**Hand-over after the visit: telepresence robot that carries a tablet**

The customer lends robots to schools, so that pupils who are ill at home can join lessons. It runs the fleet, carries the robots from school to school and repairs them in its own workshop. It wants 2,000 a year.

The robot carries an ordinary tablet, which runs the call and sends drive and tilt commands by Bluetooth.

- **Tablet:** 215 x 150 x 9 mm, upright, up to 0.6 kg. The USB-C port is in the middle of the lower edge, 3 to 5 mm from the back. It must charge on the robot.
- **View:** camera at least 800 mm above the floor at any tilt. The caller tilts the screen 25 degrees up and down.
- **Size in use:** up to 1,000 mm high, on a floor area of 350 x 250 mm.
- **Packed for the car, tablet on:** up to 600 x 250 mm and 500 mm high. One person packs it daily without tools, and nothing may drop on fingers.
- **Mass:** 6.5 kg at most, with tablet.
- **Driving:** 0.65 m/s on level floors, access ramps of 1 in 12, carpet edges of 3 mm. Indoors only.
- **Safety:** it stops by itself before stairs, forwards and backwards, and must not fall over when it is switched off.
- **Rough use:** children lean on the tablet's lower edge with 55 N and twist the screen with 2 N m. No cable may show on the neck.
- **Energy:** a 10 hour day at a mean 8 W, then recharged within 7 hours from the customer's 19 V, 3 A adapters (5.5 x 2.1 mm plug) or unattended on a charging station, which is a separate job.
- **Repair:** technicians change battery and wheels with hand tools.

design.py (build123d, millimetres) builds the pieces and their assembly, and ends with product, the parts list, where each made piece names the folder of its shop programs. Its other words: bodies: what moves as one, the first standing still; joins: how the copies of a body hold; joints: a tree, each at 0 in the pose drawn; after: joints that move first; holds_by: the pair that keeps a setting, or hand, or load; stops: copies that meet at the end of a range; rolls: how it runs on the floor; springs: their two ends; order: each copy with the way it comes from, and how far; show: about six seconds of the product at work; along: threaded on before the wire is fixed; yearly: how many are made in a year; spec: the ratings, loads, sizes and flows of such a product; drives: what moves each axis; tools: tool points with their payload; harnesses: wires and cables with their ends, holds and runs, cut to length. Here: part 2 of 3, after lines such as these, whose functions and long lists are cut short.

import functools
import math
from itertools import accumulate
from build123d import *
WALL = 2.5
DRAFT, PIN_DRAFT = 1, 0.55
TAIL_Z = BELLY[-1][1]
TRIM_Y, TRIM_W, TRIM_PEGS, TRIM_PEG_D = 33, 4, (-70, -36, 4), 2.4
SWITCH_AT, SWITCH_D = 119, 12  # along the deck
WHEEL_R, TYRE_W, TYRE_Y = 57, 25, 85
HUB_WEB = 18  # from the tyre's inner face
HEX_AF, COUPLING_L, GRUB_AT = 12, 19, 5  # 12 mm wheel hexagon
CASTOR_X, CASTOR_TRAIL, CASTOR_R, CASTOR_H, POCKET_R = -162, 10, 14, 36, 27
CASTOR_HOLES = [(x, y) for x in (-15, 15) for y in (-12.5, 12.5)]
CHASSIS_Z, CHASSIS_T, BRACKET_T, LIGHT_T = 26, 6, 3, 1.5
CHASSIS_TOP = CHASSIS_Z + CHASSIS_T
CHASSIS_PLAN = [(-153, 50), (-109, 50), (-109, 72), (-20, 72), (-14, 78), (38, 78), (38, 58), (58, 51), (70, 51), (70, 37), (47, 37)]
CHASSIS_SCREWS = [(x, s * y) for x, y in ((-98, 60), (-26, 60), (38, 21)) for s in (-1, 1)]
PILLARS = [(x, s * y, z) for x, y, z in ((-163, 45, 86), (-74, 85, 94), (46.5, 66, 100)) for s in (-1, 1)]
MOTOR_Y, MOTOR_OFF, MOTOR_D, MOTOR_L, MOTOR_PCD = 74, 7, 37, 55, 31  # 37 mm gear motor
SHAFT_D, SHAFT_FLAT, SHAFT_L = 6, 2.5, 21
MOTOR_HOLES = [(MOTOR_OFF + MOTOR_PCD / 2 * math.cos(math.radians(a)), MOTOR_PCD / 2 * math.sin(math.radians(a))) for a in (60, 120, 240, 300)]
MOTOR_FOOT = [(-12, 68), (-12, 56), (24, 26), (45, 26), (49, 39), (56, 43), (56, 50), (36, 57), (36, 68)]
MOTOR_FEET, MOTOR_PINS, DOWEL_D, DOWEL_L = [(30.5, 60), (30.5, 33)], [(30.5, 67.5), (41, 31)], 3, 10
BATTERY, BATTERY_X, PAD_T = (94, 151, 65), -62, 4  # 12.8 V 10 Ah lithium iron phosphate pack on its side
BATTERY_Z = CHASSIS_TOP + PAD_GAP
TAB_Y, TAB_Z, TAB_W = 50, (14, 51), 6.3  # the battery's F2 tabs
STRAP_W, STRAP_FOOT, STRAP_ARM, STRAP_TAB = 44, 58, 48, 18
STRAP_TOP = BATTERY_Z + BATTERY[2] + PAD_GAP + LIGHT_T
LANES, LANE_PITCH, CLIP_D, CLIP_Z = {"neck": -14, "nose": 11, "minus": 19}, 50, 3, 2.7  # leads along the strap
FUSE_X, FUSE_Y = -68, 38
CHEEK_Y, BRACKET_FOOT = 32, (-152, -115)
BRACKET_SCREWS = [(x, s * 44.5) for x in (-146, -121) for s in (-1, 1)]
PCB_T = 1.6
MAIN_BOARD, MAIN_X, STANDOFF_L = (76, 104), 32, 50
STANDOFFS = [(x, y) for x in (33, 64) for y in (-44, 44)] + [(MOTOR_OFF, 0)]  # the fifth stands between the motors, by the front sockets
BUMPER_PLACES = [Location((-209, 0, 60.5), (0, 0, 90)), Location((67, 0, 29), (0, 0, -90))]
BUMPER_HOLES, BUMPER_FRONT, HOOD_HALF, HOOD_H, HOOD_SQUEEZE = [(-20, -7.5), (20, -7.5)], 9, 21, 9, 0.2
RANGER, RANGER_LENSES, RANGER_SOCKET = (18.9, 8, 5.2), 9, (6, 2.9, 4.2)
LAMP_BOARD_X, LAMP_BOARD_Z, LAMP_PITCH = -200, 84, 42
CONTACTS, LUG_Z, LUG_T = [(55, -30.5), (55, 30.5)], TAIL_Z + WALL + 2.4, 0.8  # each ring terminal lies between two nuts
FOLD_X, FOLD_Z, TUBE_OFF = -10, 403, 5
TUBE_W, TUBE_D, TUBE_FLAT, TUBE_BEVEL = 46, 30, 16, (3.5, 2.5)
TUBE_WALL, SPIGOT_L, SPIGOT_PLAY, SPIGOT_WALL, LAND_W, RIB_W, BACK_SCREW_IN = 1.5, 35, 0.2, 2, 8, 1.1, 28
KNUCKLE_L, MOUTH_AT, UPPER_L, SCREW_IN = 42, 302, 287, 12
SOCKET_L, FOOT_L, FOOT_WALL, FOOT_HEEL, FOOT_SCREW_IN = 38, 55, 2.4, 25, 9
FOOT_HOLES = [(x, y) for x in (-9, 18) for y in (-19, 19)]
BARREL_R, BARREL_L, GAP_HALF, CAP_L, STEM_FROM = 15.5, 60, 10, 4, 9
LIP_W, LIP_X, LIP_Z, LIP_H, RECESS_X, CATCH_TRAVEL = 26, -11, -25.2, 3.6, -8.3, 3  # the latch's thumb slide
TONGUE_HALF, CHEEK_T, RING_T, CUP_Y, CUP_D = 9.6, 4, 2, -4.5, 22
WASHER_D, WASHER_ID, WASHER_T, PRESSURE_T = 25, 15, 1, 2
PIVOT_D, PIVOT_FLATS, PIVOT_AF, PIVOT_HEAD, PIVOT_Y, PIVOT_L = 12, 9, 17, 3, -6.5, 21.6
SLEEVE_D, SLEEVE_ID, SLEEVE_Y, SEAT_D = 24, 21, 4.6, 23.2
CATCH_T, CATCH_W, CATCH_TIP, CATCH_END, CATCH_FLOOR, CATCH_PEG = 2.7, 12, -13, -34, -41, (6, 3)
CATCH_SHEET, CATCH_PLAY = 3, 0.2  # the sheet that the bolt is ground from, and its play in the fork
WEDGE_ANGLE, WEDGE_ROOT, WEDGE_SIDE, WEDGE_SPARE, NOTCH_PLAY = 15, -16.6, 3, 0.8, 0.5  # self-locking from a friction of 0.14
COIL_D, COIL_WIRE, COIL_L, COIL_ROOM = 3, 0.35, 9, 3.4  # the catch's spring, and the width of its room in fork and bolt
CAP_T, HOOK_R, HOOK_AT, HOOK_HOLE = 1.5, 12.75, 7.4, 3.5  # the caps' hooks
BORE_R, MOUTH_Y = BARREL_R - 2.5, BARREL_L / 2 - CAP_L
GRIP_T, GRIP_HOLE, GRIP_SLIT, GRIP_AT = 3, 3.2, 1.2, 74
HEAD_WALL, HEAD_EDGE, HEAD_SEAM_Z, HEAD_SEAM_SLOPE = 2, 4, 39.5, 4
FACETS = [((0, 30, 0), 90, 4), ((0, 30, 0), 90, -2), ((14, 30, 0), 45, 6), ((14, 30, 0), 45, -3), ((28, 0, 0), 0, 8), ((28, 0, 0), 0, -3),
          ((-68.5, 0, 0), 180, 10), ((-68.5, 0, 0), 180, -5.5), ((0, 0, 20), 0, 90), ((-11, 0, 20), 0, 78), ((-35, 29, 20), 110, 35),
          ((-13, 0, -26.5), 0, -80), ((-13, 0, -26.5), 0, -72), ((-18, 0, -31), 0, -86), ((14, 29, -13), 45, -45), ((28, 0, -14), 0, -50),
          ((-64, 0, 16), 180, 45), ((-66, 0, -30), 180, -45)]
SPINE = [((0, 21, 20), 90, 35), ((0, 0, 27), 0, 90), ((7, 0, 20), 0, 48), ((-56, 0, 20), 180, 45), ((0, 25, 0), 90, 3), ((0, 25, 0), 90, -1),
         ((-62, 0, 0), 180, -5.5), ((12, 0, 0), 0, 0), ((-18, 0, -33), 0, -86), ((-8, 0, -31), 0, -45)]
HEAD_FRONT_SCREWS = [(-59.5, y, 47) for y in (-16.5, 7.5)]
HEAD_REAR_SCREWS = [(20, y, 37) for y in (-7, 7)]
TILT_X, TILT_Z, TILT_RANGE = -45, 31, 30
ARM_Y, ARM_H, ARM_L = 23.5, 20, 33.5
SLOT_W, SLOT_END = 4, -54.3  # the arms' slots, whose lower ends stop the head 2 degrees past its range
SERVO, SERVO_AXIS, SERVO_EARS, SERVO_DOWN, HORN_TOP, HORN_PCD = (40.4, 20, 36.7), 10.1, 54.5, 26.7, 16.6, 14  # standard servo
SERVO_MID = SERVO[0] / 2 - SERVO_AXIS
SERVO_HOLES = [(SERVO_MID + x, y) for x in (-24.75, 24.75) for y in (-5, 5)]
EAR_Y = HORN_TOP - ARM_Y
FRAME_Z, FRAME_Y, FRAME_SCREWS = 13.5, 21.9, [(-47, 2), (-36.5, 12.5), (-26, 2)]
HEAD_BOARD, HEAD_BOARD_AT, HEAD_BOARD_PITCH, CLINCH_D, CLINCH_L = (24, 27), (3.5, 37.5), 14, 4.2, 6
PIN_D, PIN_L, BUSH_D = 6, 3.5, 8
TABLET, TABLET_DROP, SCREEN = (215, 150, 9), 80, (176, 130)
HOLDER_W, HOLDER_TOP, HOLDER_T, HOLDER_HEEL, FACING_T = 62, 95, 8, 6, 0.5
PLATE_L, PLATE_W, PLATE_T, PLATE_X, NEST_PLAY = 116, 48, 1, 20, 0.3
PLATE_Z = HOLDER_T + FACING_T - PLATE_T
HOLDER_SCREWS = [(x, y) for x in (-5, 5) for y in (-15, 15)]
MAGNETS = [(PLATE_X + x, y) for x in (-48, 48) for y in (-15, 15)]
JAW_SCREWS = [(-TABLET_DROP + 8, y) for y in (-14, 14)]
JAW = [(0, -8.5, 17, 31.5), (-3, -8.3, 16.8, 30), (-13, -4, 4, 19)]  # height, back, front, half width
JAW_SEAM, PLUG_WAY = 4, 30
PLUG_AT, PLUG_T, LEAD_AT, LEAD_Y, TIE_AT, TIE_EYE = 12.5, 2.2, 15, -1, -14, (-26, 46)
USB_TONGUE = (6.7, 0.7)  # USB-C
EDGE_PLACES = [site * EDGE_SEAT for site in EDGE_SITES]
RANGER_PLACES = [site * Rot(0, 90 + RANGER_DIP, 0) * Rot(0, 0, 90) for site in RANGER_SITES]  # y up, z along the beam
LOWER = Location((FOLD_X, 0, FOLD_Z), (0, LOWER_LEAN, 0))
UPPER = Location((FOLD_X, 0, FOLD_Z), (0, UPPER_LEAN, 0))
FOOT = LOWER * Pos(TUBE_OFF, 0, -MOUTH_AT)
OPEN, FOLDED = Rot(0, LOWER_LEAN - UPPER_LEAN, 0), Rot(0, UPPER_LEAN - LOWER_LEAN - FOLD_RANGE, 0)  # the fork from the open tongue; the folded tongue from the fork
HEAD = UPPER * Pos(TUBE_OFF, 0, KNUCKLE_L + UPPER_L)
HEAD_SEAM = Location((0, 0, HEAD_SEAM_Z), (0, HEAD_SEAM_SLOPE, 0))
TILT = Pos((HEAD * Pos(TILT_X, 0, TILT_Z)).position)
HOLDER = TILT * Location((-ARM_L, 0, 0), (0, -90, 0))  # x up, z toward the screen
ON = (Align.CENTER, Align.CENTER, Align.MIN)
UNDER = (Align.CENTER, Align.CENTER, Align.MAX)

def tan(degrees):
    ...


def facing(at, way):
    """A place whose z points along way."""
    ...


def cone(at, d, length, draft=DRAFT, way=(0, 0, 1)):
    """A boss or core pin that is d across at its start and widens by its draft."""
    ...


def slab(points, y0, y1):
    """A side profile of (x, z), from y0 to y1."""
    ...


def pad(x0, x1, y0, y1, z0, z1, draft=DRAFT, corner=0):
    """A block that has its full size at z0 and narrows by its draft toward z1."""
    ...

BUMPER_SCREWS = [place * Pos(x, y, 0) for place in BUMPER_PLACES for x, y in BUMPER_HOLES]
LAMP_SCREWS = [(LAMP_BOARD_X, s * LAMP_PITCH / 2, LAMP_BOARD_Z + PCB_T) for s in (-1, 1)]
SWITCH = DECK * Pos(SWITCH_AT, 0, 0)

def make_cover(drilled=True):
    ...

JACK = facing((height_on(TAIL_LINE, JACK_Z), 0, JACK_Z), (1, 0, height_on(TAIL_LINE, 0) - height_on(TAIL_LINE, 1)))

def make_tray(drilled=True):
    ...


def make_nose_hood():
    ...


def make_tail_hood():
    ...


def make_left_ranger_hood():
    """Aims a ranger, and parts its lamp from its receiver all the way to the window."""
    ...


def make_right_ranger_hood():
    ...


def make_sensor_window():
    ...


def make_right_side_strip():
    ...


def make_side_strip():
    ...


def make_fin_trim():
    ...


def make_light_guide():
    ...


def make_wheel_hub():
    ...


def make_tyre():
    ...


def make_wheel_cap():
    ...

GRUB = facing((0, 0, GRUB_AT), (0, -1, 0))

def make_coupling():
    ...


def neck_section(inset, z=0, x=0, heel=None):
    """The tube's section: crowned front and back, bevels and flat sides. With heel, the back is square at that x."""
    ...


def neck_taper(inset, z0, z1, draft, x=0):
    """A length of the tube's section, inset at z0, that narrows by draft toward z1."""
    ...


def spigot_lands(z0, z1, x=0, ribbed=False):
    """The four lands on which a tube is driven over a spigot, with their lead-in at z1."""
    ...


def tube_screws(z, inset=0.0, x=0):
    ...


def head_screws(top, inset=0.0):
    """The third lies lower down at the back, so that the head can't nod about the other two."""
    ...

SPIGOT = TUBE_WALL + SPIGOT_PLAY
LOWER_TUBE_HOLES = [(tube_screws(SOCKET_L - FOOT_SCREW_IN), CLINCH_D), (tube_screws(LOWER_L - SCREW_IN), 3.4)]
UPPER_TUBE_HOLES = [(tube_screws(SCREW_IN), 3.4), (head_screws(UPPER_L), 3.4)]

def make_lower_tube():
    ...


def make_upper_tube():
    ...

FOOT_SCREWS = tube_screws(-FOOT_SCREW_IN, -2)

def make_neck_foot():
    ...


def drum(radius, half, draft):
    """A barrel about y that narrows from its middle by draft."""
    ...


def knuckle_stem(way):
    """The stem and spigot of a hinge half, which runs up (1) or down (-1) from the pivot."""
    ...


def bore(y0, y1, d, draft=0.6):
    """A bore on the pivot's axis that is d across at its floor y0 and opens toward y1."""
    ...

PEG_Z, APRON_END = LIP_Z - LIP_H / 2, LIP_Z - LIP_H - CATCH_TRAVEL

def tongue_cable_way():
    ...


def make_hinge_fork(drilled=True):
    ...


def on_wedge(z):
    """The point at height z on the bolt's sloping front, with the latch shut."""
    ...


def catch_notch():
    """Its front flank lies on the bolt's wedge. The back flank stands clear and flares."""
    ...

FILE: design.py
def make_hinge_tongue(reamed=True):
    with BuildPart() as tongue:
        add(knuckle_stem(1))
        add([bore(s * TONGUE_HALF, s * BARREL_L, 2 * BARREL_R + 1) for s in (-1, 1)], mode=Mode.SUBTRACT)
        add(drum(BARREL_R, TONGUE_HALF, 0.6))
        with BuildSketch(Plane(OPEN * Plane.XZ.location)):  # the open stop, which stands on the fork's shoulder
            Polygon((10, -STEM_FROM), (18.5, -STEM_FROM), (18.5, 3 - STEM_FROM), (13, 6 - STEM_FROM), align=None)
        extrude(amount=TONGUE_HALF - 1, both=True, taper=0.55)
        add(catch_notch(), mode=Mode.SUBTRACT)
        add(bore(WASHER_T - GAP_HALF, -GAP_HALF, WASHER_D + 0.2, 0), mode=Mode.SUBTRACT)
        add([bore(0, -GAP_HALF, PIVOT_D + 0.12, 0), bore(CUP_Y, GAP_HALF, CUP_D), tongue_cable_way()], mode=Mode.SUBTRACT)
        add([bore(SLEEVE_Y, GAP_HALF, SEAT_D), bore(SLEEVE_Y, SLEEVE_Y - 1, SEAT_D, -50)], mode=Mode.SUBTRACT)  # the sleeve's seat as moulded, chamfered into the cup
        with BuildSketch(Plane.XZ.offset(-PIVOT_Y)):  # keys the bolt's head
            RegularPolygon(PIVOT_AF / 2 + 0.06, 6, major_radius=False)
        extrude(amount=-PIVOT_HEAD, mode=Mode.SUBTRACT)
        if reamed:
            add(bore(SLEEVE_Y, GAP_HALF, SLEEVE_D, 0), mode=Mode.SUBTRACT)
    return tongue.part


def make_hinge_cap():
    inner = HOOK_R - 1.05
    barb = [(inner, -0.5), (inner + 0.15, -HOOK_AT - 1.3), (HOOK_R - 0.1, -HOOK_AT - 1.3), (HOOK_R + 0.6, 0.4 - HOOK_AT), (HOOK_R + 0.6, 1.2 - HOOK_AT), (HOOK_R, 1.5 - HOOK_AT), (HOOK_R, -0.5)]
    with BuildPart() as cap:
        with BuildSketch(Plane.XZ):
            Polygon((0, CAP_L - CAP_T), (inner - 0.2, CAP_L - CAP_T), (inner - 0.1, -1), (BORE_R - 0.15, -1), (BORE_R - 0.1, 0), (BARREL_R - 0.5, 0), (BARREL_R - 0.15, 0.35),
                    (BARREL_R - 0.2, CAP_L), (0, CAP_L), align=None)
            fillet(vertices().group_by(Axis.Y)[-1].sort_by(Axis.X)[-1], 0.8)
        revolve(axis=Axis.Z)
        hook = slab(barb, -2, 2) & pad(10, 15, -1.12, 1.12, 0, -12)
        with PolarLocations(0, 2, start_angle=90):
            add(hook)
    return cap.part


def make_catch(ground=True):
    """The steel wedge bolt of the latch that locks the neck open."""
    with BuildPart() as blade:
        with BuildSketch(Plane.YZ):
            with Locations((0, (CATCH_TIP + CATCH_END) / 2)):
                RectangleRounded(CATCH_W, CATCH_TIP - CATCH_END, 0.6)
            with Locations((0, PEG_Z)):
                Rectangle(CATCH_PEG[0] + 0.05, CATCH_PEG[1] + 0.05, mode=Mode.SUBTRACT)
            with Locations((0, CATCH_FLOOR)):
                Rectangle(COIL_ROOM, 2 * COIL_L, mode=Mode.SUBTRACT)
            with Locations((WEDGE_SIDE, WEDGE_ROOT)):  # the tip passes beside the pivot sleeve
                RectangleRounded(CATCH_W, CATCH_W, 0.5, align=(Align.MIN, Align.MIN), mode=Mode.SUBTRACT)
        extrude(amount=(CATCH_T if ground else CATCH_SHEET) / 2, both=True)
        if ground:
            add(slab([on_wedge(WEDGE_ROOT - 1), on_wedge(0), (-CATCH_T, 0)], -CATCH_W, CATCH_W), mode=Mode.SUBTRACT)
    return blade.part


def make_catch_slide():
    with BuildPart() as slide:
        with BuildSketch(Plane.YZ.offset(RECESS_X - 0.1)):
            with Locations((0, PEG_Z)):
                RectangleRounded(LIP_W, LIP_H, 1)
        extrude(amount=LIP_X - RECESS_X + 0.1)
        chamfer(slide.edges().group_by(Axis.X)[0], 0.9)
        with BuildSketch(Plane.YZ.offset(RECESS_X - 0.1)):  # an apron over the peg's slot
            with Locations((0, (PEG_Z + APRON_END) / 2)):
                RectangleRounded(LIP_W - 4, PEG_Z - APRON_END, 0.8)
        extrude(amount=-1.1)
        with BuildSketch(Plane.YZ.offset(CATCH_T / 2 - 0.2)):  # the peg
            with Locations((0, PEG_Z)):
                Rectangle(CATCH_PEG[0] - 0.05, CATCH_PEG[1] - 0.05)
        extrude(amount=RECESS_X - CATCH_T / 2, taper=-0.55)
    return slide.part


def make_catch_spring():
    return ring(COIL_D, COIL_D - 2 * COIL_WIRE, COIL_L)


# ---- Head: z runs up the tube from its top end
def faceted(facets, inset):
    with BuildPart() as body:
        Box(200, 200, 200)
        for (x, y, z), bearing, rise in facets:
            for side in (1, -1) if y else (1,):
                normal = Vector(1, 0, 0).rotate(Axis.Y, -rise).rotate(Axis.Z, side * bearing)
                split(bisect_by=Plane((x, side * y, z), z_dir=normal).offset(-HEAD_EDGE), keep=Keep.BOTTOM)
        offset(amount=HEAD_EDGE - inset, kind=Kind.ARC)
    return body.part.moved(HEAD_SEAM)


@functools.cache
def head_body(inset):
    """The head's housing as one solid, inset inside its skin."""
    return faceted(FACETS, inset) + faceted(SPINE, inset)


def head_lap(inset, z0, z1):
    """The housing's outline at the seam, from z0 to z1 above it: the shells meet in a half lap."""
    outline = section(faceted(FACETS, inset), Plane(HEAD_SEAM).offset(-0.15), mode=Mode.PRIVATE).face()
    return Solid.extrude(outline.moved(Pos(0, 0, z0)), (0, 0, z1 - z0))


def head_slots():
    """Ways for the tilt bracket's arms and the charging lead."""
    seam = HEAD_SEAM_Z + 68 * tan(HEAD_SEAM_SLOPE)
    ways = [(s * (ARM_Y + LIGHT_T / 2), SLOT_W / 2, 0, TILT_Z + 25) for s in (-1, 1)] + [(LEAD_Y, 2.8, TILT_Z - 6, TILT_Z + 29)]
    return [pad(-80, SLOT_END, y - half, y + half, seam, z) for y, half, *ends in ways for z in ends]


HEAD_INSERTS = head_screws(0, TUBE_WALL)


def head_wells(lower, grow):
    """The screw wells of the lower or the upper shell, grown by a part of the wall."""
    if not lower:
        return [cone((x, y, z + HEAD_WALL - grow), 5 + 1.4 * grow, 40, 0.6) for x, y, z in HEAD_REAR_SCREWS]
    return ([cone((x, y, z - HEAD_WALL + grow), 5 + 1.4 * grow, -45, 0.6) for x, y, z in HEAD_FRONT_SCREWS]
            + [cone((x, y, FRAME_Z - HEAD_WALL + grow), 6.6 + 2 * grow, -10, 2) for x, y in FRAME_SCREWS])


def make_head_lower(drilled=True):
    with BuildPart() as shell:
        add(head_body(0))
        split(bisect_by=Plane(HEAD_SEAM).offset(-0.15), keep=Keep.BOTTOM)
        add(neck_taper(0, 0, 26, -0.6))  # collar
        add(neck_taper(SPIGOT, 0, -SPIGOT_L, 0.55))
        add(spigot_lands(0, -SPIGOT_L, ribbed=True))
        add(head_body(HEAD_WALL), mode=Mode.SUBTRACT)
        add(head_lap(1.15, 0, 1.5) - head_lap(HEAD_WALL - 0.05, -1, 2))
        add(neck_taper(SPIGOT + 1.7, 28, -SPIGOT_L, 0.55), mode=Mode.SUBTRACT)
        add([pad(-4, 4, s * 17, s * 20.4, -SPIGOT_L, -5, 0.6) for s in (-1, 1)] + [pad(9, 12.4, -4, 4, -SPIGOT_L, 5 - BACK_SCREW_IN, 0.6)])  # ribs for the inserts
        add([well & head_body(HEAD_WALL / 2) for well in head_wells(True, HEAD_WALL)])
        add(head_wells(True, 0), mode=Mode.SUBTRACT)
        add([cone(spot, 4.6, -30, 0.6) & head_body(HEAD_WALL / 2) for spot in HEAD_REAR_SCREWS])
        add([cone(spot, 1.7, -12, -PIN_DRAFT) for spot in HEAD_REAR_SCREWS], mode=Mode.SUBTRACT)
        add(head_slots(), mode=Mode.SUBTRACT)
        with Locations(*HEAD_FRONT_SCREWS):
            Cylinder(1.25, 6, mode=Mode.SUBTRACT)
        with Locations(*[(x, y, FRAME_Z) for x, y in FRAME_SCREWS]):
            Cylinder(1.7, 6, mode=Mode.SUBTRACT)
        if drilled:
            with Locations(*HEAD_INSERTS):
                Cylinder(2, 12, mode=Mode.SUBTRACT)
    return shell.part


def make_head_upper():
    with BuildPart() as shell:
        add(head_body(0))
        split(bisect_by=Plane(HEAD_SEAM).offset(0.15), keep=Keep.TOP)
        add([head_body(HEAD_WALL), head_lap(1.05, 0, 1.7)], mode=Mode.SUBTRACT)
        add([well & head_body(HEAD_WALL / 2) for well in head_wells(False, HEAD_WALL)])
        add(head_wells(False, 0), mode=Mode.SUBTRACT)
        add([cone(spot, 4.6, 30, 0.6) & head_body(HEAD_WALL / 2) for spot in HEAD_FRONT_SCREWS])
        add([cone(spot, 1.7, 12, -PIN_DRAFT) for spot in HEAD_FRONT_SCREWS], mode=Mode.SUBTRACT)
        add(head_slots(), mode=Mode.SUBTRACT)
        with Locations(*HEAD_REAR_SCREWS):
            Cylinder(1.25, 6, mode=Mode.SUBTRACT)
    return shell.part


# ---- Holder and tablet: x runs up from the tilt axis, z from the holder's back toward the screen
def holder_body(inset):
    with BuildPart() as body:
        half = HOLDER_W / 2 - inset
        add(pad(inset - TABLET_DROP, HOLDER_TOP - inset, -half, half, HOLDER_T, -HOLDER_HEEL - 1, 2, 8 - inset))
        back = [(-100, -HOLDER_HEEL), (-62, -HOLDER_HEEL), (-44, 0), (110, 0)]
        add(slab([*[(x, z + inset) for x, z in back], (110, -20), (-100, -20)], -50, 50), mode=Mode.SUBTRACT)
    return body.part


def make_holder():
    with BuildPart() as holder:
        add(holder_body(0))
        add(holder_body(HEAD_WALL), mode=Mode.SUBTRACT)
        for x, y in MAGNETS:  # a cup with a ledge for each 15 x 3 magnet
            add(cone((x, y, PLATE_Z - 0.3), 17.6, 1.3 - PLATE_Z))
            add(cone((x, y, PLATE_Z - 3), 15.15, 3), mode=Mode.SUBTRACT)
            add(cone((x, y, HEAD_WALL), 13.4, 4), mode=Mode.SUBTRACT)
        side, top, crest = PLATE_W / 2 + NEST_PLAY, PLATE_X + PLATE_L / 2 + NEST_PLAY, PLATE_Z + PLATE_T - 0.1
        rails = [(x - 8, x + 8, s * side, s * (side + 1.8)) for x in (PLATE_X - 30, PLATE_X + 30) for s in (-1, 1)] + [(top, top + 1.8, -6, 6)]
        for rail in rails:  # the tablet's plate drops between these and the jaw, and can't slide off the magnets
            add(pad(*rail, 1, crest))
        chamfer(holder.edges().group_by(Axis.Z)[-1], 0.3)
        for x, y in JAW_SCREWS:
            add(cone((x, y, 3), 6.2, -2 - HOLDER_HEEL))
            add(cone((x, y, 3), 2.3, -3 - HOLDER_HEEL, 0), mode=Mode.SUBTRACT)
        with Locations(*HOLDER_SCREWS):
            Cylinder(1.7, 6, mode=Mode.SUBTRACT)
        with Locations((LEAD_AT, LEAD_Y)):
            Cylinder(2.5, 6, mode=Mode.SUBTRACT)
        with Locations((TIE_AT, LEAD_Y - 2.3), (TIE_AT, LEAD_Y + 2.3)):  # slots for a cable tie
            Box(3.2, 1.6, 6, mode=Mode.SUBTRACT)
        add(holder_notch(), mode=Mode.SUBTRACT)
    return holder.part


def holder_notch():
    """The open way for the charging plug, which hangs loose on its lead and is put into the tablet by hand."""
    return pad(-TABLET_DROP - 2, -TABLET_DROP + 4, -PLUG_WAY / 2, PLUG_WAY / 2, HOLDER_T + 1, -3, 3)


def jaw_body(inset):
    sections = [Wire.make_polygon([(x - TABLET_DROP, s * half, z) for s, z in ((-1, back), (1, back), (1, front), (-1, front))]) for x, back, front, half in JAW]
    with BuildPart() as body:
        add(Solid(Shell([Face(sections[0]), Face(sections[-1]), *(
            Face(Wire.make_polygon([a @ 0, a @ 1, b @ 1, b @ 0])) for upper, lower in zip(sections, sections[1:]) for a, b in zip(upper.edges(), lower.edges()))])))
        if inset:
            for face in body.faces().sort_by(Axis.X)[:-1]:
                split(bisect_by=Plane(face).offset(-inset), keep=Keep.BOTTOM)
    return body.part


def jaw_seam():
    """The step on each cheek that sets the jaw's face off from its body."""
    face = [(x - TABLET_DROP, front - JAW_SEAM) for x, _, front, _ in JAW]
    ahead = slab([(face[0][0] + 1, face[0][1]), *face[1:], (face[-1][0], 30), (face[0][0] + 1, 30)], -40, 40)
    return [(ahead & pad(-120, 0, s * 15, s * 40, -20, 30, 0)) - jaw_body(0).moved(Pos(0, -0.4 * s, 0)) for s in (-1, 1)]


def make_jaw(drilled=True):
    top, back = -TABLET_DROP, JAW[0][1]
    with BuildPart() as jaw:
        add(jaw_body(0))
        add(jaw_body(1.8).split(Plane(Location((top, 0, -HOLDER_HEEL), (0, DRAFT, 0)))), mode=Mode.SUBTRACT)
        with BuildSketch(Plane.YZ.offset(top)):  # the tab that laps the holder's back
            with Locations((0, (back - HOLDER_HEEL) / 2)):
                Rectangle(42, -HOLDER_HEEL - back)
        extrude(amount=14, taper=0.55)
        with BuildSketch(Plane.YZ.offset(top - 13.5)):  # the sunk panel on its chin
            with Locations((0, 12.3)):
                Rectangle(28, 16)
        panel = extrude(amount=8.5, taper=1, mode=Mode.PRIVATE)
        add(panel - jaw_body(0).moved(Pos(0.8, 0, 0)), mode=Mode.SUBTRACT)
        add(jaw_seam(), mode=Mode.SUBTRACT)
        if drilled:
            with Locations(*[(x, y, back) for x, y in JAW_SCREWS]):
                Cylinder(1.6, 6, mode=Mode.SUBTRACT)
    return jaw.part


TABLET_AT = HOLDER * Pos(TABLET[0] / 2 - TABLET_DROP, 0, HOLDER_T + FACING_T)


def make_tablet():
    with BuildPart() as case:
        with BuildSketch():
            RectangleRounded(*TABLET[:2], 9)
        extrude(amount=TABLET[2] - 1)
        fillet(case.edges().group_by(Axis.Z)[0], 1.5)
        with Locations((-TABLET[0] / 2, 0, PLUG_AT - HOLDER_T - FACING_T)):  # USB-C socket
            Box(14, 8.4, 2.6, mode=Mode.SUBTRACT)
            with Locations((4.5, 0)):
                Box(5, *USB_TONGUE)
    return case.part


def make_tablet_bezel():
    with BuildPart() as bezel:
        with BuildSketch(Plane.XY.offset(TABLET[2] - 1)):
            RectangleRounded(TABLET[0] - 1, TABLET[1] - 1, 8.5)
            with Locations((1, 0)):
                Rectangle(*SCREEN, mode=Mode.SUBTRACT)
            with Locations((TABLET[0] / 2 - 8, 0)):  # camera
                Circle(2, mode=Mode.SUBTRACT)
            with Locations((TABLET[0] / 2 - 8, 10)):  # light sensor
                Circle(0.8, mode=Mode.SUBTRACT)
        extrude(amount=1)
    return bezel.part


def make_tablet_screen():
    with BuildPart() as screen:
        with Locations((1, 0, TABLET[2] - 1)):
            Box(*SCREEN, 1, align=ON)
    return screen.part


# ---- Castor: z up from the floor on its swivel axis
def make_castor_plate():
    with BuildPart() as plate:
        with BuildSketch(Plane.XY.offset(CASTOR_H)):
            RectangleRounded(38, 33, 4)
            with Locations(*CASTOR_HOLES):
                Circle(1.7, mode=Mode.SUBTRACT)
        extrude(amount=-1.5)
        with Locations((0, 0, CASTOR_H)):
            Cylinder(11, 3.5, align=UNDER)  # ball race
            Cylinder(3, 6, align=UNDER)  # king pin
        with Locations((0, 0, CASTOR_H - 5.1)):
            Cylinder(5, 1, align=UNDER)
    return plate.part


def make_castor_fork():
    top = CASTOR_H - 3.55
    with BuildPart() as fork:
        with BuildSketch(Plane.XZ):
            Polygon((-8, top), (-7, top - 8), (CASTOR_TRAIL - 3, CASTOR_R - 3.3), (CASTOR_TRAIL + 4.4, CASTOR_R), (8, top), align=None)
            with Locations((CASTOR_TRAIL, CASTOR_R)):
                Circle(4.5)
        extrude(amount=8, both=True)
        Box(60, 13, 2 * top, mode=Mode.SUBTRACT)
        with Locations((0, 0, top)):
            Cylinder(11.5, 1.5, align=UNDER)
            Cylinder(3.05, 1.5, align=UNDER, mode=Mode.SUBTRACT)
        with Locations(facing((CASTOR_TRAIL, 0, CASTOR_R), (0, 1, 0))):  # riveted axle
            Cylinder(2, 18)
            with Locations((0, 0, -8.7), (0, 0, 8.7)):
                Cylinder(3.2, 1.4)
        ends = fork.edges().group_by(Axis.Y)
        fillet(ends[0] + ends[-1], 1.1)
    return fork.part


def make_castor_roller():
    with BuildPart() as roller:
        Cylinder(CASTOR_R, 12)
        fillet(roller.edges().filter_by(GeomType.CIRCLE), 3)
        Hole(8.5)
    return roller.part


def make_castor_hub():
    with BuildPart() as hub:
        Cylinder(8.5, 12.6)
        with BuildSketch(Plane.XY.offset(5), Plane.XY.offset(-7)):
            Circle(7.3)
            Circle(4, mode=Mode.SUBTRACT)
        extrude(amount=2, mode=Mode.SUBTRACT)
        Hole(2.05)
    return hub.part

# ---- Sheet metal
def bent_section(points, t, plane):
    """The section of a sheet of thickness t whose middle follows points; the bends have an inner radius of t."""
    points = [Vector(*p) for p in points]
    ways = [(b - a).normalized() for a, b in zip(points, points[1:])]
    turns = list(zip(ways[:1] + ways, ways + ways[-1:]))
    mitres = [Vector(0, 0, 1).cross(a + b) * (t / 2 / (1 + a.dot(b))) for a, b in turns]
    with BuildSketch(plane) as section:
        Polygon(*[p - m for p, m in zip(points, mitres)], *[p + m for p, m in zip(points, mitres)][::-1], align=None)
        for p, m, (a, b) in list(zip(points, mitres, turns))[1:-1]:
            inside = m * math.copysign(1, a.cross(b).Z)
            fillet(vertices().sort_by_distance(p - inside)[0], 2 * t)
            fillet(vertices().sort_by_distance(p + inside)[0], t)
    return section.sketch


MOTOR_FOOT_SCREWS, DOWELS = ([(x, s * y) for s in (-1, 1) for x, y in spots] for spots in (MOTOR_FEET, MOTOR_PINS))
STRAP_SCREWS = [(BATTERY_X + s * STRAP_FOOT, 0) for s in (-1, 1)]


def make_chassis():
    with BuildPart() as chassis:
        with BuildSketch(Plane.XY.offset(CHASSIS_Z)):
            Polygon(*[(x, -y) for x, y in CHASSIS_PLAN], *CHASSIS_PLAN[::-1], align=None)
            with Locations((CASTOR_X, 0)):
                Circle(POCKET_R + 5, mode=Mode.SUBTRACT)
            fillet(vertices(), 2)
            with Locations(*CHASSIS_SCREWS, *MOTOR_FOOT_SCREWS, *STRAP_SCREWS, *BRACKET_SCREWS):  # M4
                Circle(2, mode=Mode.SUBTRACT)
            with Locations(*STANDOFFS):  # M3
                Circle(1.5, mode=Mode.SUBTRACT)
            with Locations(*DOWELS):
                Circle(DOWEL_D / 2, mode=Mode.SUBTRACT)
        extrude(amount=CHASSIS_T)
    return chassis.part


def make_right_motor_bracket():
    y, z, top = MOTOR_Y + BRACKET_T / 2, CHASSIS_TOP + BRACKET_T / 2, WHEEL_R + 20
    (front, heel), back = MOTOR_FOOT[0], MOTOR_FOOT[-1][0]
    with BuildPart() as bracket:
        extrude(bent_section([(heel, z), (y, z), (y, top)], BRACKET_T, Plane.YZ.offset(front)), amount=back - front, dir=(1, 0, 0))
        add(slab([(back, WHEEL_R), (back, top), (22, top)], 0, 100), mode=Mode.SUBTRACT)
        with BuildSketch(Plane.XY.offset(CHASSIS_TOP)):
            Polygon(*MOTOR_FOOT, align=None)
            fillet([v for v in vertices() if v.Y < heel], 3)
            with Locations(STANDOFFS[1]):
                Circle(4.5, mode=Mode.SUBTRACT)
        extrude(amount=BRACKET_T)
        with BuildSketch(Plane.XZ.offset(-y)):
            with Locations((0, WHEEL_R)):
                Circle(6.15)
                with Locations(*MOTOR_HOLES):
                    Circle(1.7)
        extrude(amount=BRACKET_T, both=True, mode=Mode.SUBTRACT)
        with Locations(*MOTOR_FEET):
            Hole(2.25)
        with Locations(*MOTOR_PINS):
            Hole(DOWEL_D / 2)
    return bracket.part


def make_left_motor_bracket():
    with BuildPart() as bracket:
        mirror(make_right_motor_bracket(), about=Plane.XZ)
    return bracket.part


def make_neck_bracket():
    y, top, z = CHEEK_Y + BRACKET_T / 2, -FOOT_L - BRACKET_T / 2, CHASSIS_TOP + BRACKET_T / 2
    front, back, leg = -15, 25, 6

    def spot(x, drop):
        place = (FOOT * Pos(x, 0, top - drop)).position
        return place.X, place.Z
    cheek = [spot(front, leg), spot(front, 12), (-176, 50), (BRACKET_FOOT[0], z + 10), (BRACKET_FOOT[0], z + leg), (BRACKET_FOOT[1], z + leg), (BRACKET_FOOT[1], z + 9), spot(back, leg)]
    with BuildPart() as bracket:
        saddle = Plane(FOOT * Plane.YZ.offset(front).location)
        extrude(bent_section([(-y, top - leg), (-y, top), (y, top), (y, top - leg)], BRACKET_T, saddle), amount=back - front, dir=saddle.z_dir)
        for s in (-1, 1):
            add(slab(cheek, s * CHEEK_Y, s * (CHEEK_Y + BRACKET_T)))
            toe = bent_section([(s * y, z + leg), (s * y, z), (s * (y + 17), z)], BRACKET_T, Plane.YZ.offset(BRACKET_FOOT[0]))
            extrude(toe, amount=BRACKET_FOOT[1] - BRACKET_FOOT[0], dir=(1, 0, 0))
        with BuildSketch(Plane(FOOT).offset(top)):
            with Locations((2, 0)):
                RectangleRounded(16, 24, 4)  # cable way
            with Locations(*FOOT_HOLES):
                Circle(2.25)
        extrude(amount=BRACKET_T, both=True, mode=Mode.SUBTRACT)
        with Locations(*[(*hole, z) for hole in BRACKET_SCREWS]):
            Cylinder(2.4, 2 * BRACKET_T, mode=Mode.SUBTRACT)
    return bracket.part


def make_battery_strap():
    x, foot, top = BATTERY[0] / 2 + 0.5 + LIGHT_T / 2, CHASSIS_TOP + LIGHT_T / 2, STRAP_TOP - LIGHT_T / 2
    half = [(x, top), (x, foot), (STRAP_FOOT + 7, foot)]
    with BuildPart() as strap:
        extrude(bent_section([(-a, b) for a, b in half[::-1]] + half, LIGHT_T, Plane.XZ), amount=STRAP_W / 2, both=True)
        y = BATTERY[1] / 2 + 0.5 + LIGHT_T / 2
        extrude(bent_section([(-y, top - STRAP_TAB), (-y, top), (y, top), (y, top - STRAP_TAB)], LIGHT_T, Plane.YZ), amount=STRAP_ARM / 2, both=True)
        fillet([e for e in strap.edges().filter_by(Axis.Z) if abs(e.center().X) < STRAP_ARM / 2 + 1 and abs(e.center().Y) < STRAP_W], 4)
        with Locations((-STRAP_FOOT, 0), (STRAP_FOOT, 0)):
            Hole(2.4)
    return strap.part


def make_battery_pad():
    with BuildPart() as sheet:
        with BuildSketch():
            RectangleRounded(STRAP_ARM - 2, 104, 5)
        extrude(amount=PAD_T)
    return sheet.part


HEAD_STANDOFFS = [(HEAD_BOARD_AT[0] + s * HEAD_BOARD_PITCH / 2, HEAD_BOARD_AT[1]) for s in (-1, 1)]


def make_servo_frame():
    near, far, base = EAR_Y + LIGHT_T / 2, FRAME_Y - LIGHT_T / 2, FRAME_Z + LIGHT_T / 2
    front, back, knee = TILT_X - 8, TILT_X + 25, FRAME_Z + 6
    middle = TILT_X + SERVO_MID
    with BuildPart() as frame:
        extrude(bent_section([(near, knee), (near, base), (far, base), (far, knee)], LIGHT_T, Plane.YZ.offset(front)), amount=back - front, dir=(1, 0, 0))
        with BuildSketch(Plane.XZ.offset(-near)):  # the leg that takes the servo
            with Locations((middle, knee)):
                Rectangle(SERVO_EARS + 3.5, 26, align=(Align.CENTER, Align.MIN))
            with Locations(TIE_EYE):
                RectangleRounded(10, 7, 1.5)
                Rectangle(4, 2, mode=Mode.SUBTRACT)
            with Locations((middle, TILT_Z)):
                Rectangle(SERVO[0] + 0.5, SERVO[1] + 0.5, mode=Mode.SUBTRACT)
            with Locations((TILT_X - SERVO_AXIS, TILT_Z)):  # passes the servo's lead
                Rectangle(3.5, 4.2, mode=Mode.SUBTRACT)
            with Locations(*[(TILT_X + x, TILT_Z + z) for x, z in SERVO_HOLES]):
                Circle(CLINCH_D / 2, mode=Mode.SUBTRACT)
        extrude(amount=LIGHT_T / 2, both=True)
        with BuildSketch(Plane.XZ.offset(-far)):  # the leg that takes the pivot pin and the board
            x, z = HEAD_STANDOFFS[1]
            Polygon((front, knee), (back, knee), (back, z - 6), (x + 5, z - 6), (x + 5, z + 6), (front, z + 6), align=None)
            with Locations((TILT_X, TILT_Z), *HEAD_STANDOFFS):
                Circle(CLINCH_D / 2, mode=Mode.SUBTRACT)
        extrude(amount=LIGHT_T / 2, both=True)
        with Locations(*FRAME_SCREWS):
            Hole(CLINCH_D / 2)
    return frame.part


def make_tilt_bracket():
    y, x = ARM_Y + LIGHT_T / 2, LIGHT_T / 2 - ARM_L
    with BuildPart() as bracket:
        extrude(bent_section([(0, -y), (x, -y), (x, y), (0, y)], LIGHT_T, Plane.XY), amount=ARM_H / 2, both=True)
        with BuildSketch(Plane.XZ.offset(y), Plane.XZ.offset(-y)):
            Circle(ARM_H / 2)
        extrude(amount=LIGHT_T / 2, both=True)
        with Locations(*[facing((x, across, up), (1, 0, 0)) for up, across in HOLDER_SCREWS]):
            Cylinder(CLINCH_D / 2, 3, mode=Mode.SUBTRACT)
        with Locations(*[facing((0, -y, k * HORN_PCD / 2), (0, 1, 0)) for k in (-1, 0, 1)]):
            Cylinder(1.65, 3, mode=Mode.SUBTRACT)
        with Locations(facing((0, y, 0), (0, 1, 0))):
            Cylinder(BUSH_D / 2, 3, mode=Mode.SUBTRACT)
    return bracket.part


def make_pressure_plate():
    with BuildPart() as plate:
        with BuildSketch() as keyed:
            Circle(PIVOT_D / 2 + 0.05)
            Rectangle(2 * PIVOT_D, PIVOT_FLATS + 0.1, mode=Mode.INTERSECT)
        Cylinder(WASHER_D / 2, PRESSURE_T, align=ON)
        extrude(keyed.sketch, amount=PRESSURE_T, mode=Mode.SUBTRACT)
    return plate.part


def make_tablet_plate():
    with BuildPart() as plate:
        with BuildSketch():
            RectangleRounded(PLATE_L, PLATE_W, 6)
        extrude(amount=PLATE_T)
    return plate.part


def make_cable_grip():
    """Slit, so that it goes over the threaded cable and is then pushed into the spigot."""
    with BuildPart() as grip:
        with BuildSketch():
            add(neck_section(SPIGOT + SPIGOT_WALL - 0.5))
            with Locations(*[place.position for place in tube_screws(0, SPIGOT)]):  # round the inserts' ribs
                RectangleRounded(6.6, 6.6, 0.8, mode=Mode.SUBTRACT)
            Circle(GRIP_HOLE / 2, mode=Mode.SUBTRACT)
            Rectangle(TUBE_D, GRIP_SLIT, align=(Align.MIN, Align.CENTER), mode=Mode.SUBTRACT)
        extrude(amount=GRIP_T)
    return grip.part


def make_holder_pad():
    with BuildPart() as frame:
        with BuildSketch():
            RectangleRounded(HOLDER_TOP + TABLET_DROP, HOLDER_W, 8)
            offset(amount=-4, mode=Mode.SUBTRACT)
            Rectangle(HOLDER_TOP, PLUG_WAY, align=(Align.MAX, Align.CENTER), mode=Mode.SUBTRACT)
        extrude(amount=FACING_T)
    return frame.part


# ---- Round pieces, each from a profile of (radius, z)
def turned(profile):
    with BuildPart() as piece:
        with BuildSketch(Plane.XZ):
            Polygon(*profile, align=None)
        revolve(axis=Axis.Z)
    return piece.part


def sleeve_profile(d, bore, length, edge=0.3):
    return [(bore / 2, 0), (d / 2, 0), (d / 2, length - edge), (d / 2 - edge, length), (bore / 2, length)]


SLEEVE = sleeve_profile(SLEEVE_D + 0.08, SLEEVE_ID, GAP_HALF + RING_T - SLEEVE_Y)
KNURL_L, KNURL_DEPTH = 4, 0.1  # the sleeve's leading end is knurled, and keeps its grip when the tongue swells with damp
KEY_FROM = GAP_HALF + CHEEK_T + PIVOT_Y + 0.2
KEY_TO = KEY_FROM + WASHER_T + PRESSURE_T - 0.6  # its shoulder stays clear of the first disc spring
PIVOT_BOLT = [(PIVOT_D / 2 - 0.02, 0), (PIVOT_D / 2 - 0.02, KEY_TO), (4, KEY_TO), (4, PIVOT_L - 0.7), (3.3, PIVOT_L)]  # M8
TILT_PIN = [(2.15, 0), (3.7, 0), (3.7, 0.5), (PIN_D / 2 - 0.06, 0.5), (PIN_D / 2 - 0.06, PIN_L - 0.2), (PIN_D / 2 - 0.26, PIN_L), (2.15, PIN_L)]
TILT_BUSH = sleeve_profile(BUSH_D + 0.08, PIN_D, PIN_L - 1, 0.2)  # captive between the frame and the pin's collar
CONTACT = [(0, 0), (5, 0), (5, 1.5), (1.5, 1.5), (1.5, 10.6), (1.1, 11), (0, 11)]


def make_pivot_sleeve():
    return turned(SLEEVE)


def make_tilt_pin():
    return turned(TILT_PIN)


def make_tilt_bush():
    return turned(TILT_BUSH)


def make_dock_contact():
    return turned(CONTACT)


def make_pivot_bolt():
    """Its head is keyed in the tongue, and its flats turn the pressure plate."""
    with BuildPart() as bolt:
        with BuildSketch():
            RegularPolygon(PIVOT_AF / 2, 6, major_radius=False)
        extrude(amount=-PIVOT_HEAD)
        add(turned([(0, 0), *PIVOT_BOLT, (0, PIVOT_L)]))
        with Locations(*[(0, s * (PIVOT_FLATS / 2 + 2), KEY_FROM) for s in (-1, 1)]):
            Box(PIVOT_D, 4, PIVOT_L, align=ON, mode=Mode.SUBTRACT)
    return bolt.part


def ring(d, bore, length):
    with BuildPart() as piece:
        Cylinder(d / 2, abs(length), align=ON if length > 0 else UNDER)
        if bore:
            Hole(bore / 2)
    return piece.part


def make_friction_washer():
    return ring(WASHER_D, WASHER_ID, WASHER_T)


# ---- Bare boards, each as (x0, x1, y0, y1), holes and hole size
def pair(pitch):
    return [(-pitch / 2, 0), (pitch / 2, 0)]


BOARDS = {"main": ((-MAIN_BOARD[0] / 2, MAIN_BOARD[0] / 2, -MAIN_BOARD[1] / 2, MAIN_BOARD[1] / 2), [(x - MAIN_X, y) for x, y in STANDOFFS], 3.2),
          "bumper": ((-24, 24, -16, BUMPER_FRONT), BUMPER_HOLES, 2.4),
          "edge": ((-8.5, 8.5, -3.3, 11.5), [(0, 0)], 2.4),
          "lamp": ((-24.5, 24.5, -6, 6), pair(LAMP_PITCH), 2.4),
          "head": ((-HEAD_BOARD[0] / 2, HEAD_BOARD[0] / 2, -HEAD_BOARD[1] / 2, HEAD_BOARD[1] / 2), pair(HEAD_BOARD_PITCH), 3.2)}
BOARD_CORNER = 2


def bare_board(name):
    (x0, x1, y0, y1), holes, d = BOARDS[name]
    with BuildPart() as board:
        with BuildSketch():
            with Locations(((x0 + x1) / 2, (y0 + y1) / 2)):
                RectangleRounded(x1 - x0, y1 - y0, BOARD_CORNER)
            with Locations(*holes):
                Circle(d / 2, mode=Mode.SUBTRACT)
        extrude(amount=PCB_T)
    return board.part


def make_main_board():
    return bare_board("main")


def make_bumper_board():
    return bare_board("bumper")


def make_edge_board():
    return bare_board("edge")


def make_lamp_board():
    return bare_board("lamp")


def make_head_board():
    return bare_board("head")


# ---- Bought units
ENCODER_SOCKET = (MOTOR_OFF + 16, 0, -MOTOR_L - 6)


def make_gear_motor():
    with BuildPart() as motor:
        with Locations((MOTOR_OFF, 0)):
            Cylinder(MOTOR_D / 2, 24, align=UNDER)  # gearbox
            Cylinder(17.25, MOTOR_L, align=UNDER)  # can
            Cylinder(7, MOTOR_L + 10, align=UNDER)  # encoder magnet
            with Locations((0, 0, -MOTOR_L - 2)):
                Cylinder(16, PCB_T, align=UNDER)  # encoder board
            with PolarLocations(MOTOR_PCD / 2, 6):
                Cylinder(1.5, 3.6, align=UNDER, mode=Mode.SUBTRACT)
        with Locations(ENCODER_SOCKET):  # JST PH 6
            Box(6, 14, 5, align=(Align.MAX, Align.CENTER, Align.CENTER))
        Cylinder(6, 6, align=ON)  # output bearing
        Cylinder(SHAFT_D / 2 + 0.03, 20, mode=Mode.SUBTRACT)
    return motor.part


def make_motor_shaft():
    with BuildPart() as shaft:
        Cylinder(SHAFT_D / 2, SHAFT_L, align=ON)
        Cylinder(SHAFT_D / 2, 9.9, align=UNDER)
        chamfer(shaft.edges().group_by(Axis.Z)[-1], 0.4)
        with Locations((0, -SHAFT_FLAT - 1, SHAFT_L)):
            Box(SHAFT_D, 2, 12, align=UNDER, mode=Mode.SUBTRACT)
    return shaft.part


def make_battery():
    with BuildPart() as battery:
        Box(*BATTERY, align=ON)
        fillet(battery.edges(), 2)
        with Locations(*[(-BATTERY[0] / 2, TAB_Y, z) for z in TAB_Z]):
            with Locations((-4, 4.5, 0)):
                Box(0.8, 9, TAB_W)
            with Locations((-2, 8.6, 0)):
                Box(4, 0.8, TAB_W)
    return battery.part


def make_ranger():
    with BuildPart() as ranger:
        Box(*RANGER, align=UNDER)
        with Locations(*pair(RANGER_LENSES)):
            Cylinder(1.8, 0.4, align=UNDER, mode=Mode.SUBTRACT)
        with Locations((0, 0, -RANGER[2])):  # JST SH 4
            Box(*RANGER_SOCKET, align=UNDER)
    return ranger.part


def make_fuse_holder():
    with BuildPart() as holder:
        Box(28, 14, 10, align=ON)
        with Locations((0, 0, 10)):
            Box(16, 9, 4, align=ON)  # lid over the fuse
        fillet(holder.edges().filter_by(Axis.Z), 2)
    return holder.part


def make_cable_clip():
    with BuildPart() as clip:
        Box(14, 9, 1.2, align=ON)
        with Locations((0, 0, CLIP_Z)):
            Cylinder(CLIP_D / 2 + 0.9, 6, rotation=(0, 90, 0))
            Cylinder(CLIP_D / 2 - 0.05, 6, rotation=(0, 90, 0), mode=Mode.SUBTRACT)
            Box(6, 1.4, CLIP_D, align=ON, mode=Mode.SUBTRACT)
    return clip.part


def make_power_switch():
    with BuildPart() as body:
        add(turned([(0, -18), (5.3, -18), (5.3, -12), (SWITCH_D / 2, -12), (SWITCH_D / 2, 0), (7, 0), (7, 0.6), (6.1, 1.5), (4.55, 1.5), (4.55, -3), (5.2, -3), (5.2, -5.5), (0, -5.5)]))
        with Locations((0, -2.5, -18), (0, 2.5, -18)):
            Box(2.8, 0.5, 5, align=UNDER)
    return body.part


def make_power_button():
    return turned([(0, -4), (5.1, -4), (5.1, -3), (4.5, -3), (4.5, 1.8), (0, 1.8)])


def make_charge_socket():
    return turned([(0, -13), (3.25, -13), (3.25, -8), (4, -8), (4, 0), (5, 0), (5, 2), (2.85, 2), (2.85, -7.5), (1, -7.5), (1, 1), (0, 1)])


def make_servo():
    with BuildPart() as case:
        with Locations((SERVO_MID, 0, -SERVO_DOWN)):
            Box(*SERVO, align=ON)
        fillet(case.edges().filter_by(Axis.Z), 1)
        with BuildSketch():
            with Locations((SERVO_MID, 0)):
                RectangleRounded(SERVO_EARS, SERVO[1], 1.6)
            with Locations(*SERVO_HOLES):
                Circle(2.2, mode=Mode.SUBTRACT)
        extrude(amount=2.5)
        with Locations((0, 0, SERVO[2] - SERVO_DOWN)):
            Cylinder(6.5, 1.6, align=ON)
            Cylinder(3, 12, mode=Mode.SUBTRACT)
    return case.part


def make_servo_spline():
    return turned([(0, 4.1), (2.95, 4.1), (2.95, HORN_TOP - 1.2), (1.5, HORN_TOP - 1.2), (1.5, 9), (0, 9)])


def make_servo_horn():
    with BuildPart() as horn:
        add(turned([(2.95, 12), (4.5, 12), (4.5, HORN_TOP - 2.5), (10, HORN_TOP - 2.5), (10, HORN_TOP), (1.6, HORN_TOP), (1.6, HORN_TOP - 1.2), (2.95, HORN_TOP - 1.2)]))
        with PolarLocations(HORN_PCD / 2, 4):
            Hole(1.5)
    return horn.part


def make_charging_plug():
    with BuildPart() as plug:
        with Locations((-PLUG_T / 2, 0, -3.1)):
            Box(PLUG_T, 11, 8.8)
        with Locations((3.25, 0, 0)):  # USB-C
            Box(6.5, 8.25, 2.4)
            Box(6.5, *[size - 0.04 for size in USB_TONGUE], mode=Mode.SUBTRACT)  # its contacts grip the socket's tongue
    return plug.part


# Three springs in series, squeezed by 1.2 in all, clamp the fork's left cheek between the two washers with 930 N; no cheek has to bend.
# At a friction of 0.3 the neck slips at 5.7 N m. Held level it weighs 2.9 N m, or 3.7 with the heaviest tablet.
SPRING_D, SPRING_ID, SPRING_T, SPRING_H, SPRINGS = 20, 8.2, 0.9, 1.05, 3  # 1.45 high when free; the cap's hooks bend in round them


def make_disc_spring():
    return turned([(SPRING_D / 2, 0), (SPRING_D / 2, SPRING_T), (SPRING_ID / 2, SPRING_H), (SPRING_ID / 2, SPRING_H - SPRING_T)])


# ---- Fasteners
def socket_screw(d, length, head, key, depth):
    with BuildPart() as screw:
        add(turned([(0, -length), (0.38 * d, -length), (d / 2, 0.12 * d - length), (d / 2, 0), *head, (0, head[-1][1])]))
        with BuildSketch(Plane.XY.offset(head[-1][1])):
            RegularPolygon(key / 2, 6, major_radius=False)
        extrude(amount=-depth, mode=Mode.SUBTRACT)
    return screw.part


def button_screw(d, length):
    """ISO 7380."""
    with BuildPart() as screw:
        add(socket_screw(d, length, [(0.95 * d, 0), (0.95 * d, 0.55 * d)], d / 2 + 0.5, 0.35 * d))
        fillet(screw.edges().filter_by(GeomType.CIRCLE).sort_by(Axis.Z)[-1], 0.5 * d)
    return screw.part


def tapping_screw(d, length):
    with BuildPart() as screw:
        add(turned([(0, -length), (0.1 * d, -length), (d / 2, 0.8 * d - length), (d / 2, 0), (0.95 * d, 0), (0.95 * d, 0.8 * d), (0, 0.8 * d)]))
        fillet(screw.edges().filter_by(GeomType.CIRCLE).sort_by(Axis.Z)[-1], 0.35 * d)
        with Locations((0, 0, 0.8 * d)):
            Box(d, 0.2 * d, 0.8 * d, mode=Mode.SUBTRACT)
            Box(0.2 * d, d, 0.8 * d, mode=Mode.SUBTRACT)
    return screw.part


def nut(d, across, height, collar=0):
    with BuildPart() as piece:
        with BuildSketch():
            RegularPolygon(across / 2, 6, major_radius=False)
        extrude(amount=height)
        if collar:
            Cylinder(0.46 * across, height + collar, align=ON)
        Hole(d / 2)
    return piece.part


def make_clinch_nut():
    return turned([(1.5, -0.9), (CLINCH_D / 2, -0.9), (CLINCH_D / 2, 0), (3.15, 0), (3.15, 1.5), (1.5, 1.5)])


def make_standoff():
    with BuildPart() as post:
        with BuildSketch():
            RegularPolygon(2.75, 6, major_radius=False)
        extrude(amount=STANDOFF_L)
        Cylinder(1.5, 6, align=UNDER)
        with Locations((0, 0, STANDOFF_L)):
            Hole(1.5, 8)
    return post.part


# ---- Places
UP, DOWN, LEFT, RIGHT = (0, 0, 1), (0, 0, -1), (0, -1, 0), (0, 1, 0)
WHEELS = [Plane((0, s * TYRE_Y, WHEEL_R), x_dir=(-s, 0, 0), z_dir=(0, s, 0)).location for s in (-1, 1)]
MOTORS = [facing((0, s * MOTOR_Y, WHEEL_R), (0, s, 0)) for s in (-1, 1)]
COUPLINGS = [wheel * Pos(0, 0, HUB_WEB - COUPLING_L) for wheel in WHEELS]
ROLLER = facing((CASTOR_X + CASTOR_TRAIL, 0, CASTOR_R), RIGHT)
MAIN_Z = CHASSIS_TOP + STANDOFF_L
LAMP_BOARD = Location((LAMP_BOARD_X, 0, LAMP_BOARD_Z), (0, 0, 90))
CLIPS = [Pos(BATTERY_X - x, LANES[lane], STRAP_TOP) for lane in ("neck", "nose") for x, _ in pair(LANE_PITCH)]
LOWER_TUBE, UPPER_TUBE = FOOT * Pos(0, 0, -SOCKET_L), HEAD * Pos(0, 0, -UPPER_L)
TUBE_SCREWS = [LOWER_TUBE * p for p in LOWER_TUBE_HOLES[1][0]] + [UPPER_TUBE * p for places, _ in UPPER_TUBE_HOLES for p in places]
TUBE_INSERTS = [p * Pos(0, 0, -TUBE_WALL - 0.04) for p in TUBE_SCREWS]
TUBE_NUTS = [LOWER_TUBE * p * facing((0, 0, -TUBE_WALL - 0.04), DOWN) for p in LOWER_TUBE_HOLES[0][0]]
FOOT_INSERTS = [FOOT * facing((x, y, -FOOT_L), DOWN) for x, y in FOOT_HOLES]
PIVOT = UPPER * facing((0, 0, 0), LEFT)
PACK = list(accumulate([GAP_HALF + CHEEK_T, WASHER_T, PRESSURE_T] + [SPRING_H] * SPRINGS))  # outer washer, plate, springs, nut
GRIPS = [frame * Pos(TUBE_OFF, 0, s * GRIP_AT - GRIP_T / 2) for frame, s in ((LOWER, -1), (UPPER, 1))]
DISC_SPRINGS = [PIVOT * Location((0, 0, PACK[2 + k + k % 2]), (180 * (k % 2), 0, 0)) for k in range(SPRINGS)]
SERVO_AT = HEAD * facing((TILT_X, EAR_Y, TILT_Z), LEFT)
SPLINE_AT = TILT * facing((0, EAR_Y, 0), LEFT)
HEAD_BOARD_PLACE = HEAD * facing((HEAD_BOARD_AT[0], FRAME_Y - CLINCH_L, HEAD_BOARD_AT[1]), LEFT)
PIN_AT = HEAD * facing((TILT_X, FRAME_Y, TILT_Z), RIGHT)
CLINCH_NUTS = ([SERVO_AT * facing((x, y, -LIGHT_T), DOWN) for x, y in SERVO_HOLES] + [HEAD * Pos(x, y, FRAME_Z + LIGHT_T) for x, y in FRAME_SCREWS]
               + [HOLDER * facing((x, y, -LIGHT_T), DOWN) for x, y in HOLDER_SCREWS] + TUBE_NUTS)
HEAD_SCREWS = ([HEAD * facing((x, y, z - HEAD_WALL), DOWN) for x, y, z in HEAD_FRONT_SCREWS]
               + [HEAD * Pos(x, y, z + HEAD_WALL) for x, y, z in HEAD_REAR_SCREWS])

if __name__ == "__main__":
    def copies(piece, places):
        return [place * piece for place in places]

    assembly = Compound(children=[
        Location() * make_tray(),  # Tray-1
        Location() * make_cover(),  # Cover-1
        Location() * make_sensor_window(),  # Sensor window-1
        RANGER_PLACES[0] * make_left_ranger_hood(),  # Left ranger hood-1
        RANGER_PLACES[1] * make_right_ranger_hood(),  # Right ranger hood-1
        *copies(make_ranger(), RANGER_PLACES),  # Ranger
        Location() * make_light_guide(),  # Light guide-1
        *copies(make_fin_trim(), [Pos(0, s * TRIM_Y, 0) for s in (-1, 1)]),  # Fin trim
        Location() * make_side_strip(),  # Side strip-1
        Location() * make_right_side_strip(),  # Right side strip-1
        Pos(CASTOR_X, 0, 0) * make_castor_plate(),  # Castor plate-1
        Pos(CASTOR_X, 0, 0) * make_castor_fork(),  # Castor fork-1
        ROLLER * make_castor_hub(),  # Castor hub-1
        ROLLER * make_castor_roller(),  # Castor roller-1
        *copies(tapping_screw(2.9, 9.5), [facing((CASTOR_X + x, y, CASTOR_H - 1.5), DOWN) for x, y in CASTOR_HOLES]),  # Castor screw
        *copies(make_dock_contact(), [Pos(x, y, TAIL_Z - CONTACT[2][1]) for x, y in CONTACTS]),  # Dock contact
        *copies(nut(3, 5.5, 2.4), [Pos(x, y, z) for z in (TAIL_Z + WALL, LUG_Z + LUG_T) for x, y in CONTACTS]),  # Contact nut
        JACK * make_charge_socket(),  # Charge socket-1
        JACK * Pos(0, 0, -WALL - 4) * nut(8, 13, 4),  # Socket nut-1
        *copies(make_bumper_board(), BUMPER_PLACES),  # Bumper board
        BUMPER_PLACES[0] * make_nose_hood(),  # Nose hood-1
        BUMPER_PLACES[1] * make_tail_hood(),  # Tail hood-1
        *copies(make_edge_board(), EDGE_PLACES),  # Edge board
        *copies(tapping_screw(2.2, 6.5), [p * Pos(0, 0, PCB_T) for p in EDGE_PLACES + BUMPER_SCREWS] + [facing((x, y, LAMP_BOARD_Z), DOWN) for x, y, _ in LAMP_SCREWS]),  # Sensor screw
        Location() * make_chassis(),  # Chassis-1
        *copies(button_screw(4, 8), [facing((x, y, CHASSIS_Z - WALL), DOWN) for x, y in CHASSIS_SCREWS]),  # Chassis screw
        Location() * make_left_motor_bracket(),  # Left motor bracket-1
        Location() * make_right_motor_bracket(),  # Right motor bracket-1
        *copies(make_gear_motor(), MOTORS),  # Gear motor
        *copies(make_motor_shaft(), [wheel * Pos(0, 0, MOTOR_Y - TYRE_Y) for wheel in WHEELS]),  # Motor shaft
        *copies(button_screw(3, 6), [motor * Pos(x, y, BRACKET_T) for motor in MOTORS for x, y in MOTOR_HOLES]),  # Motor screw
        *copies(button_screw(4, 8), [Pos(x, y, CHASSIS_TOP + BRACKET_T) for x, y in MOTOR_FOOT_SCREWS + BRACKET_SCREWS]),  # Bracket screw
        *copies(ring(DOWEL_D, 1.8, DOWEL_L), [Pos(x, y, CHASSIS_Z - 1) for x, y in DOWELS]),  # Bracket pin
        *copies(make_coupling(), COUPLINGS),  # Coupling
        *copies(socket_screw(3, 4, [(1.4, 0)], 1.5, 1.5), [c * GRUB * Pos(0, 0, SHAFT_FLAT + 4) for c in COUPLINGS]),  # Set screw
        *copies(make_wheel_hub(), WHEELS),  # Wheel hub
        *copies(make_tyre(), WHEELS),  # Tyre
        *copies(button_screw(4, 8), [wheel * Pos(0, 0, HUB_WEB + WALL) for wheel in WHEELS]),  # Wheel screw
        *copies(make_wheel_cap(), WHEELS),  # Wheel cap
        *copies(make_battery_pad(), [Pos(BATTERY_X, 0, z) for z in (CHASSIS_TOP, STRAP_TOP - LIGHT_T - PAD_T)]),  # Battery pad
        Pos(BATTERY_X, 0, BATTERY_Z) * make_battery(),  # Battery-1
        Pos(BATTERY_X, 0, 0) * make_battery_strap(),  # Battery strap-1
        *copies(button_screw(4, 6), [Pos(x, y, CHASSIS_TOP + LIGHT_T) for x, y in STRAP_SCREWS]),  # Strap screw
        Pos(FUSE_X, FUSE_Y, STRAP_TOP) * make_fuse_holder(),  # Fuse holder-1
        *copies(make_cable_clip(), CLIPS),  # Cable clip
        *copies(make_standoff(), [Pos(x, y, CHASSIS_TOP) for x, y in STANDOFFS]),  # Standoff
        Pos(MAIN_X, 0, MAIN_Z) * make_main_board(),  # Main board-1
        *copies(button_screw(3, 6), [Pos(x, y, MAIN_Z + PCB_T) for x, y in STANDOFFS]),  # Board screw
        LAMP_BOARD * make_lamp_board(),  # Lamp board-1
        SWITCH * make_power_switch(),  # Power switch-1
        SWITCH * make_power_button(),  # Power button-1
        SWITCH * Pos(0, 0, -WALL - 3) * nut(SWITCH_D, 14, 3),  # Switch nut-1
        *copies(tapping_screw(2.9, 9.5), [facing((x, y, z - WALL), DOWN) for x, y, z in PILLARS]),  # Cover screw

        Location() * make_neck_bracket(),  # Neck bracket-1
        FOOT * make_neck_foot(),  # Neck foot-1
        *copies(ring(5, 4, -6), FOOT_INSERTS),  # Foot insert
        *copies(button_screw(4, 8), [p * Pos(0, 0, BRACKET_T) for p in FOOT_INSERTS]),  # Foot screw
        LOWER_TUBE * make_lower_tube(),  # Lower tube-1
        *copies(button_screw(3, 6), [FOOT * p for p in FOOT_SCREWS]),  # Socket screw
        LOWER * make_hinge_fork(),  # Hinge fork-1
        UPPER * make_hinge_tongue(),  # Hinge tongue-1
        *copies(make_friction_washer(), [PIVOT * Pos(0, 0, z) for z in (GAP_HALF - WASHER_T, PACK[0])]),  # Friction washer
        PIVOT * Pos(0, 0, -GAP_HALF - RING_T) * make_pivot_sleeve(),  # Pivot sleeve-1
        PIVOT * Pos(0, 0, PACK[1]) * make_pressure_plate(),  # Pressure plate-1
        *copies(make_disc_spring(), DISC_SPRINGS),  # Disc spring
        PIVOT * Pos(0, 0, -PIVOT_Y) * make_pivot_bolt(),  # Pivot bolt-1
        PIVOT * Pos(0, 0, PACK[-1]) * nut(8, 13, 4.5, 2.2),  # Pivot nut-1
        LOWER * make_catch(),  # Catch-1
        LOWER * make_catch_slide(),  # Catch slide-1
        LOWER * Pos(0, 0, CATCH_FLOOR) * make_catch_spring(),  # Catch spring-1
        *copies(make_hinge_cap(), [LOWER * facing((0, s * MOUTH_Y, 0), (0, s, 0)) for s in (-1, 1)]),  # Hinge cap
        *copies(make_cable_grip(), GRIPS),  # Cable grip
        UPPER_TUBE * make_upper_tube(),  # Upper tube-1
        *copies(ring(4, 3, -4), TUBE_INSERTS),  # Tube insert
        *copies(button_screw(3, 6), TUBE_SCREWS),  # Tube screw
        HEAD * make_head_lower(),  # Head lower-1
        HEAD * make_head_upper(),  # Head upper-1
        *copies(tapping_screw(2.2, 9.5), HEAD_SCREWS),  # Head screw
        HEAD * make_servo_frame(),  # Servo frame-1
        *copies(button_screw(3, 5), [HEAD * facing((x, y, FRAME_Z - HEAD_WALL), DOWN) for x, y in FRAME_SCREWS]),  # Frame screw
        *copies(ring(CLINCH_D, 3, CLINCH_L), [HEAD * facing((x, FRAME_Y, z), LEFT) for x, z in HEAD_STANDOFFS]),  # Clinch standoff
        HEAD_BOARD_PLACE * make_head_board(),  # Head board-1
        *copies(button_screw(3, 6), [HEAD_BOARD_PLACE * Pos(x, y, PCB_T) for x, y in pair(HEAD_BOARD_PITCH)]),  # Head board screw
        SERVO_AT * make_servo(),  # Servo-1
        *copies(button_screw(3, 6), [SERVO_AT * Pos(x, y, 2.5) for x, y in SERVO_HOLES]),  # Servo screw
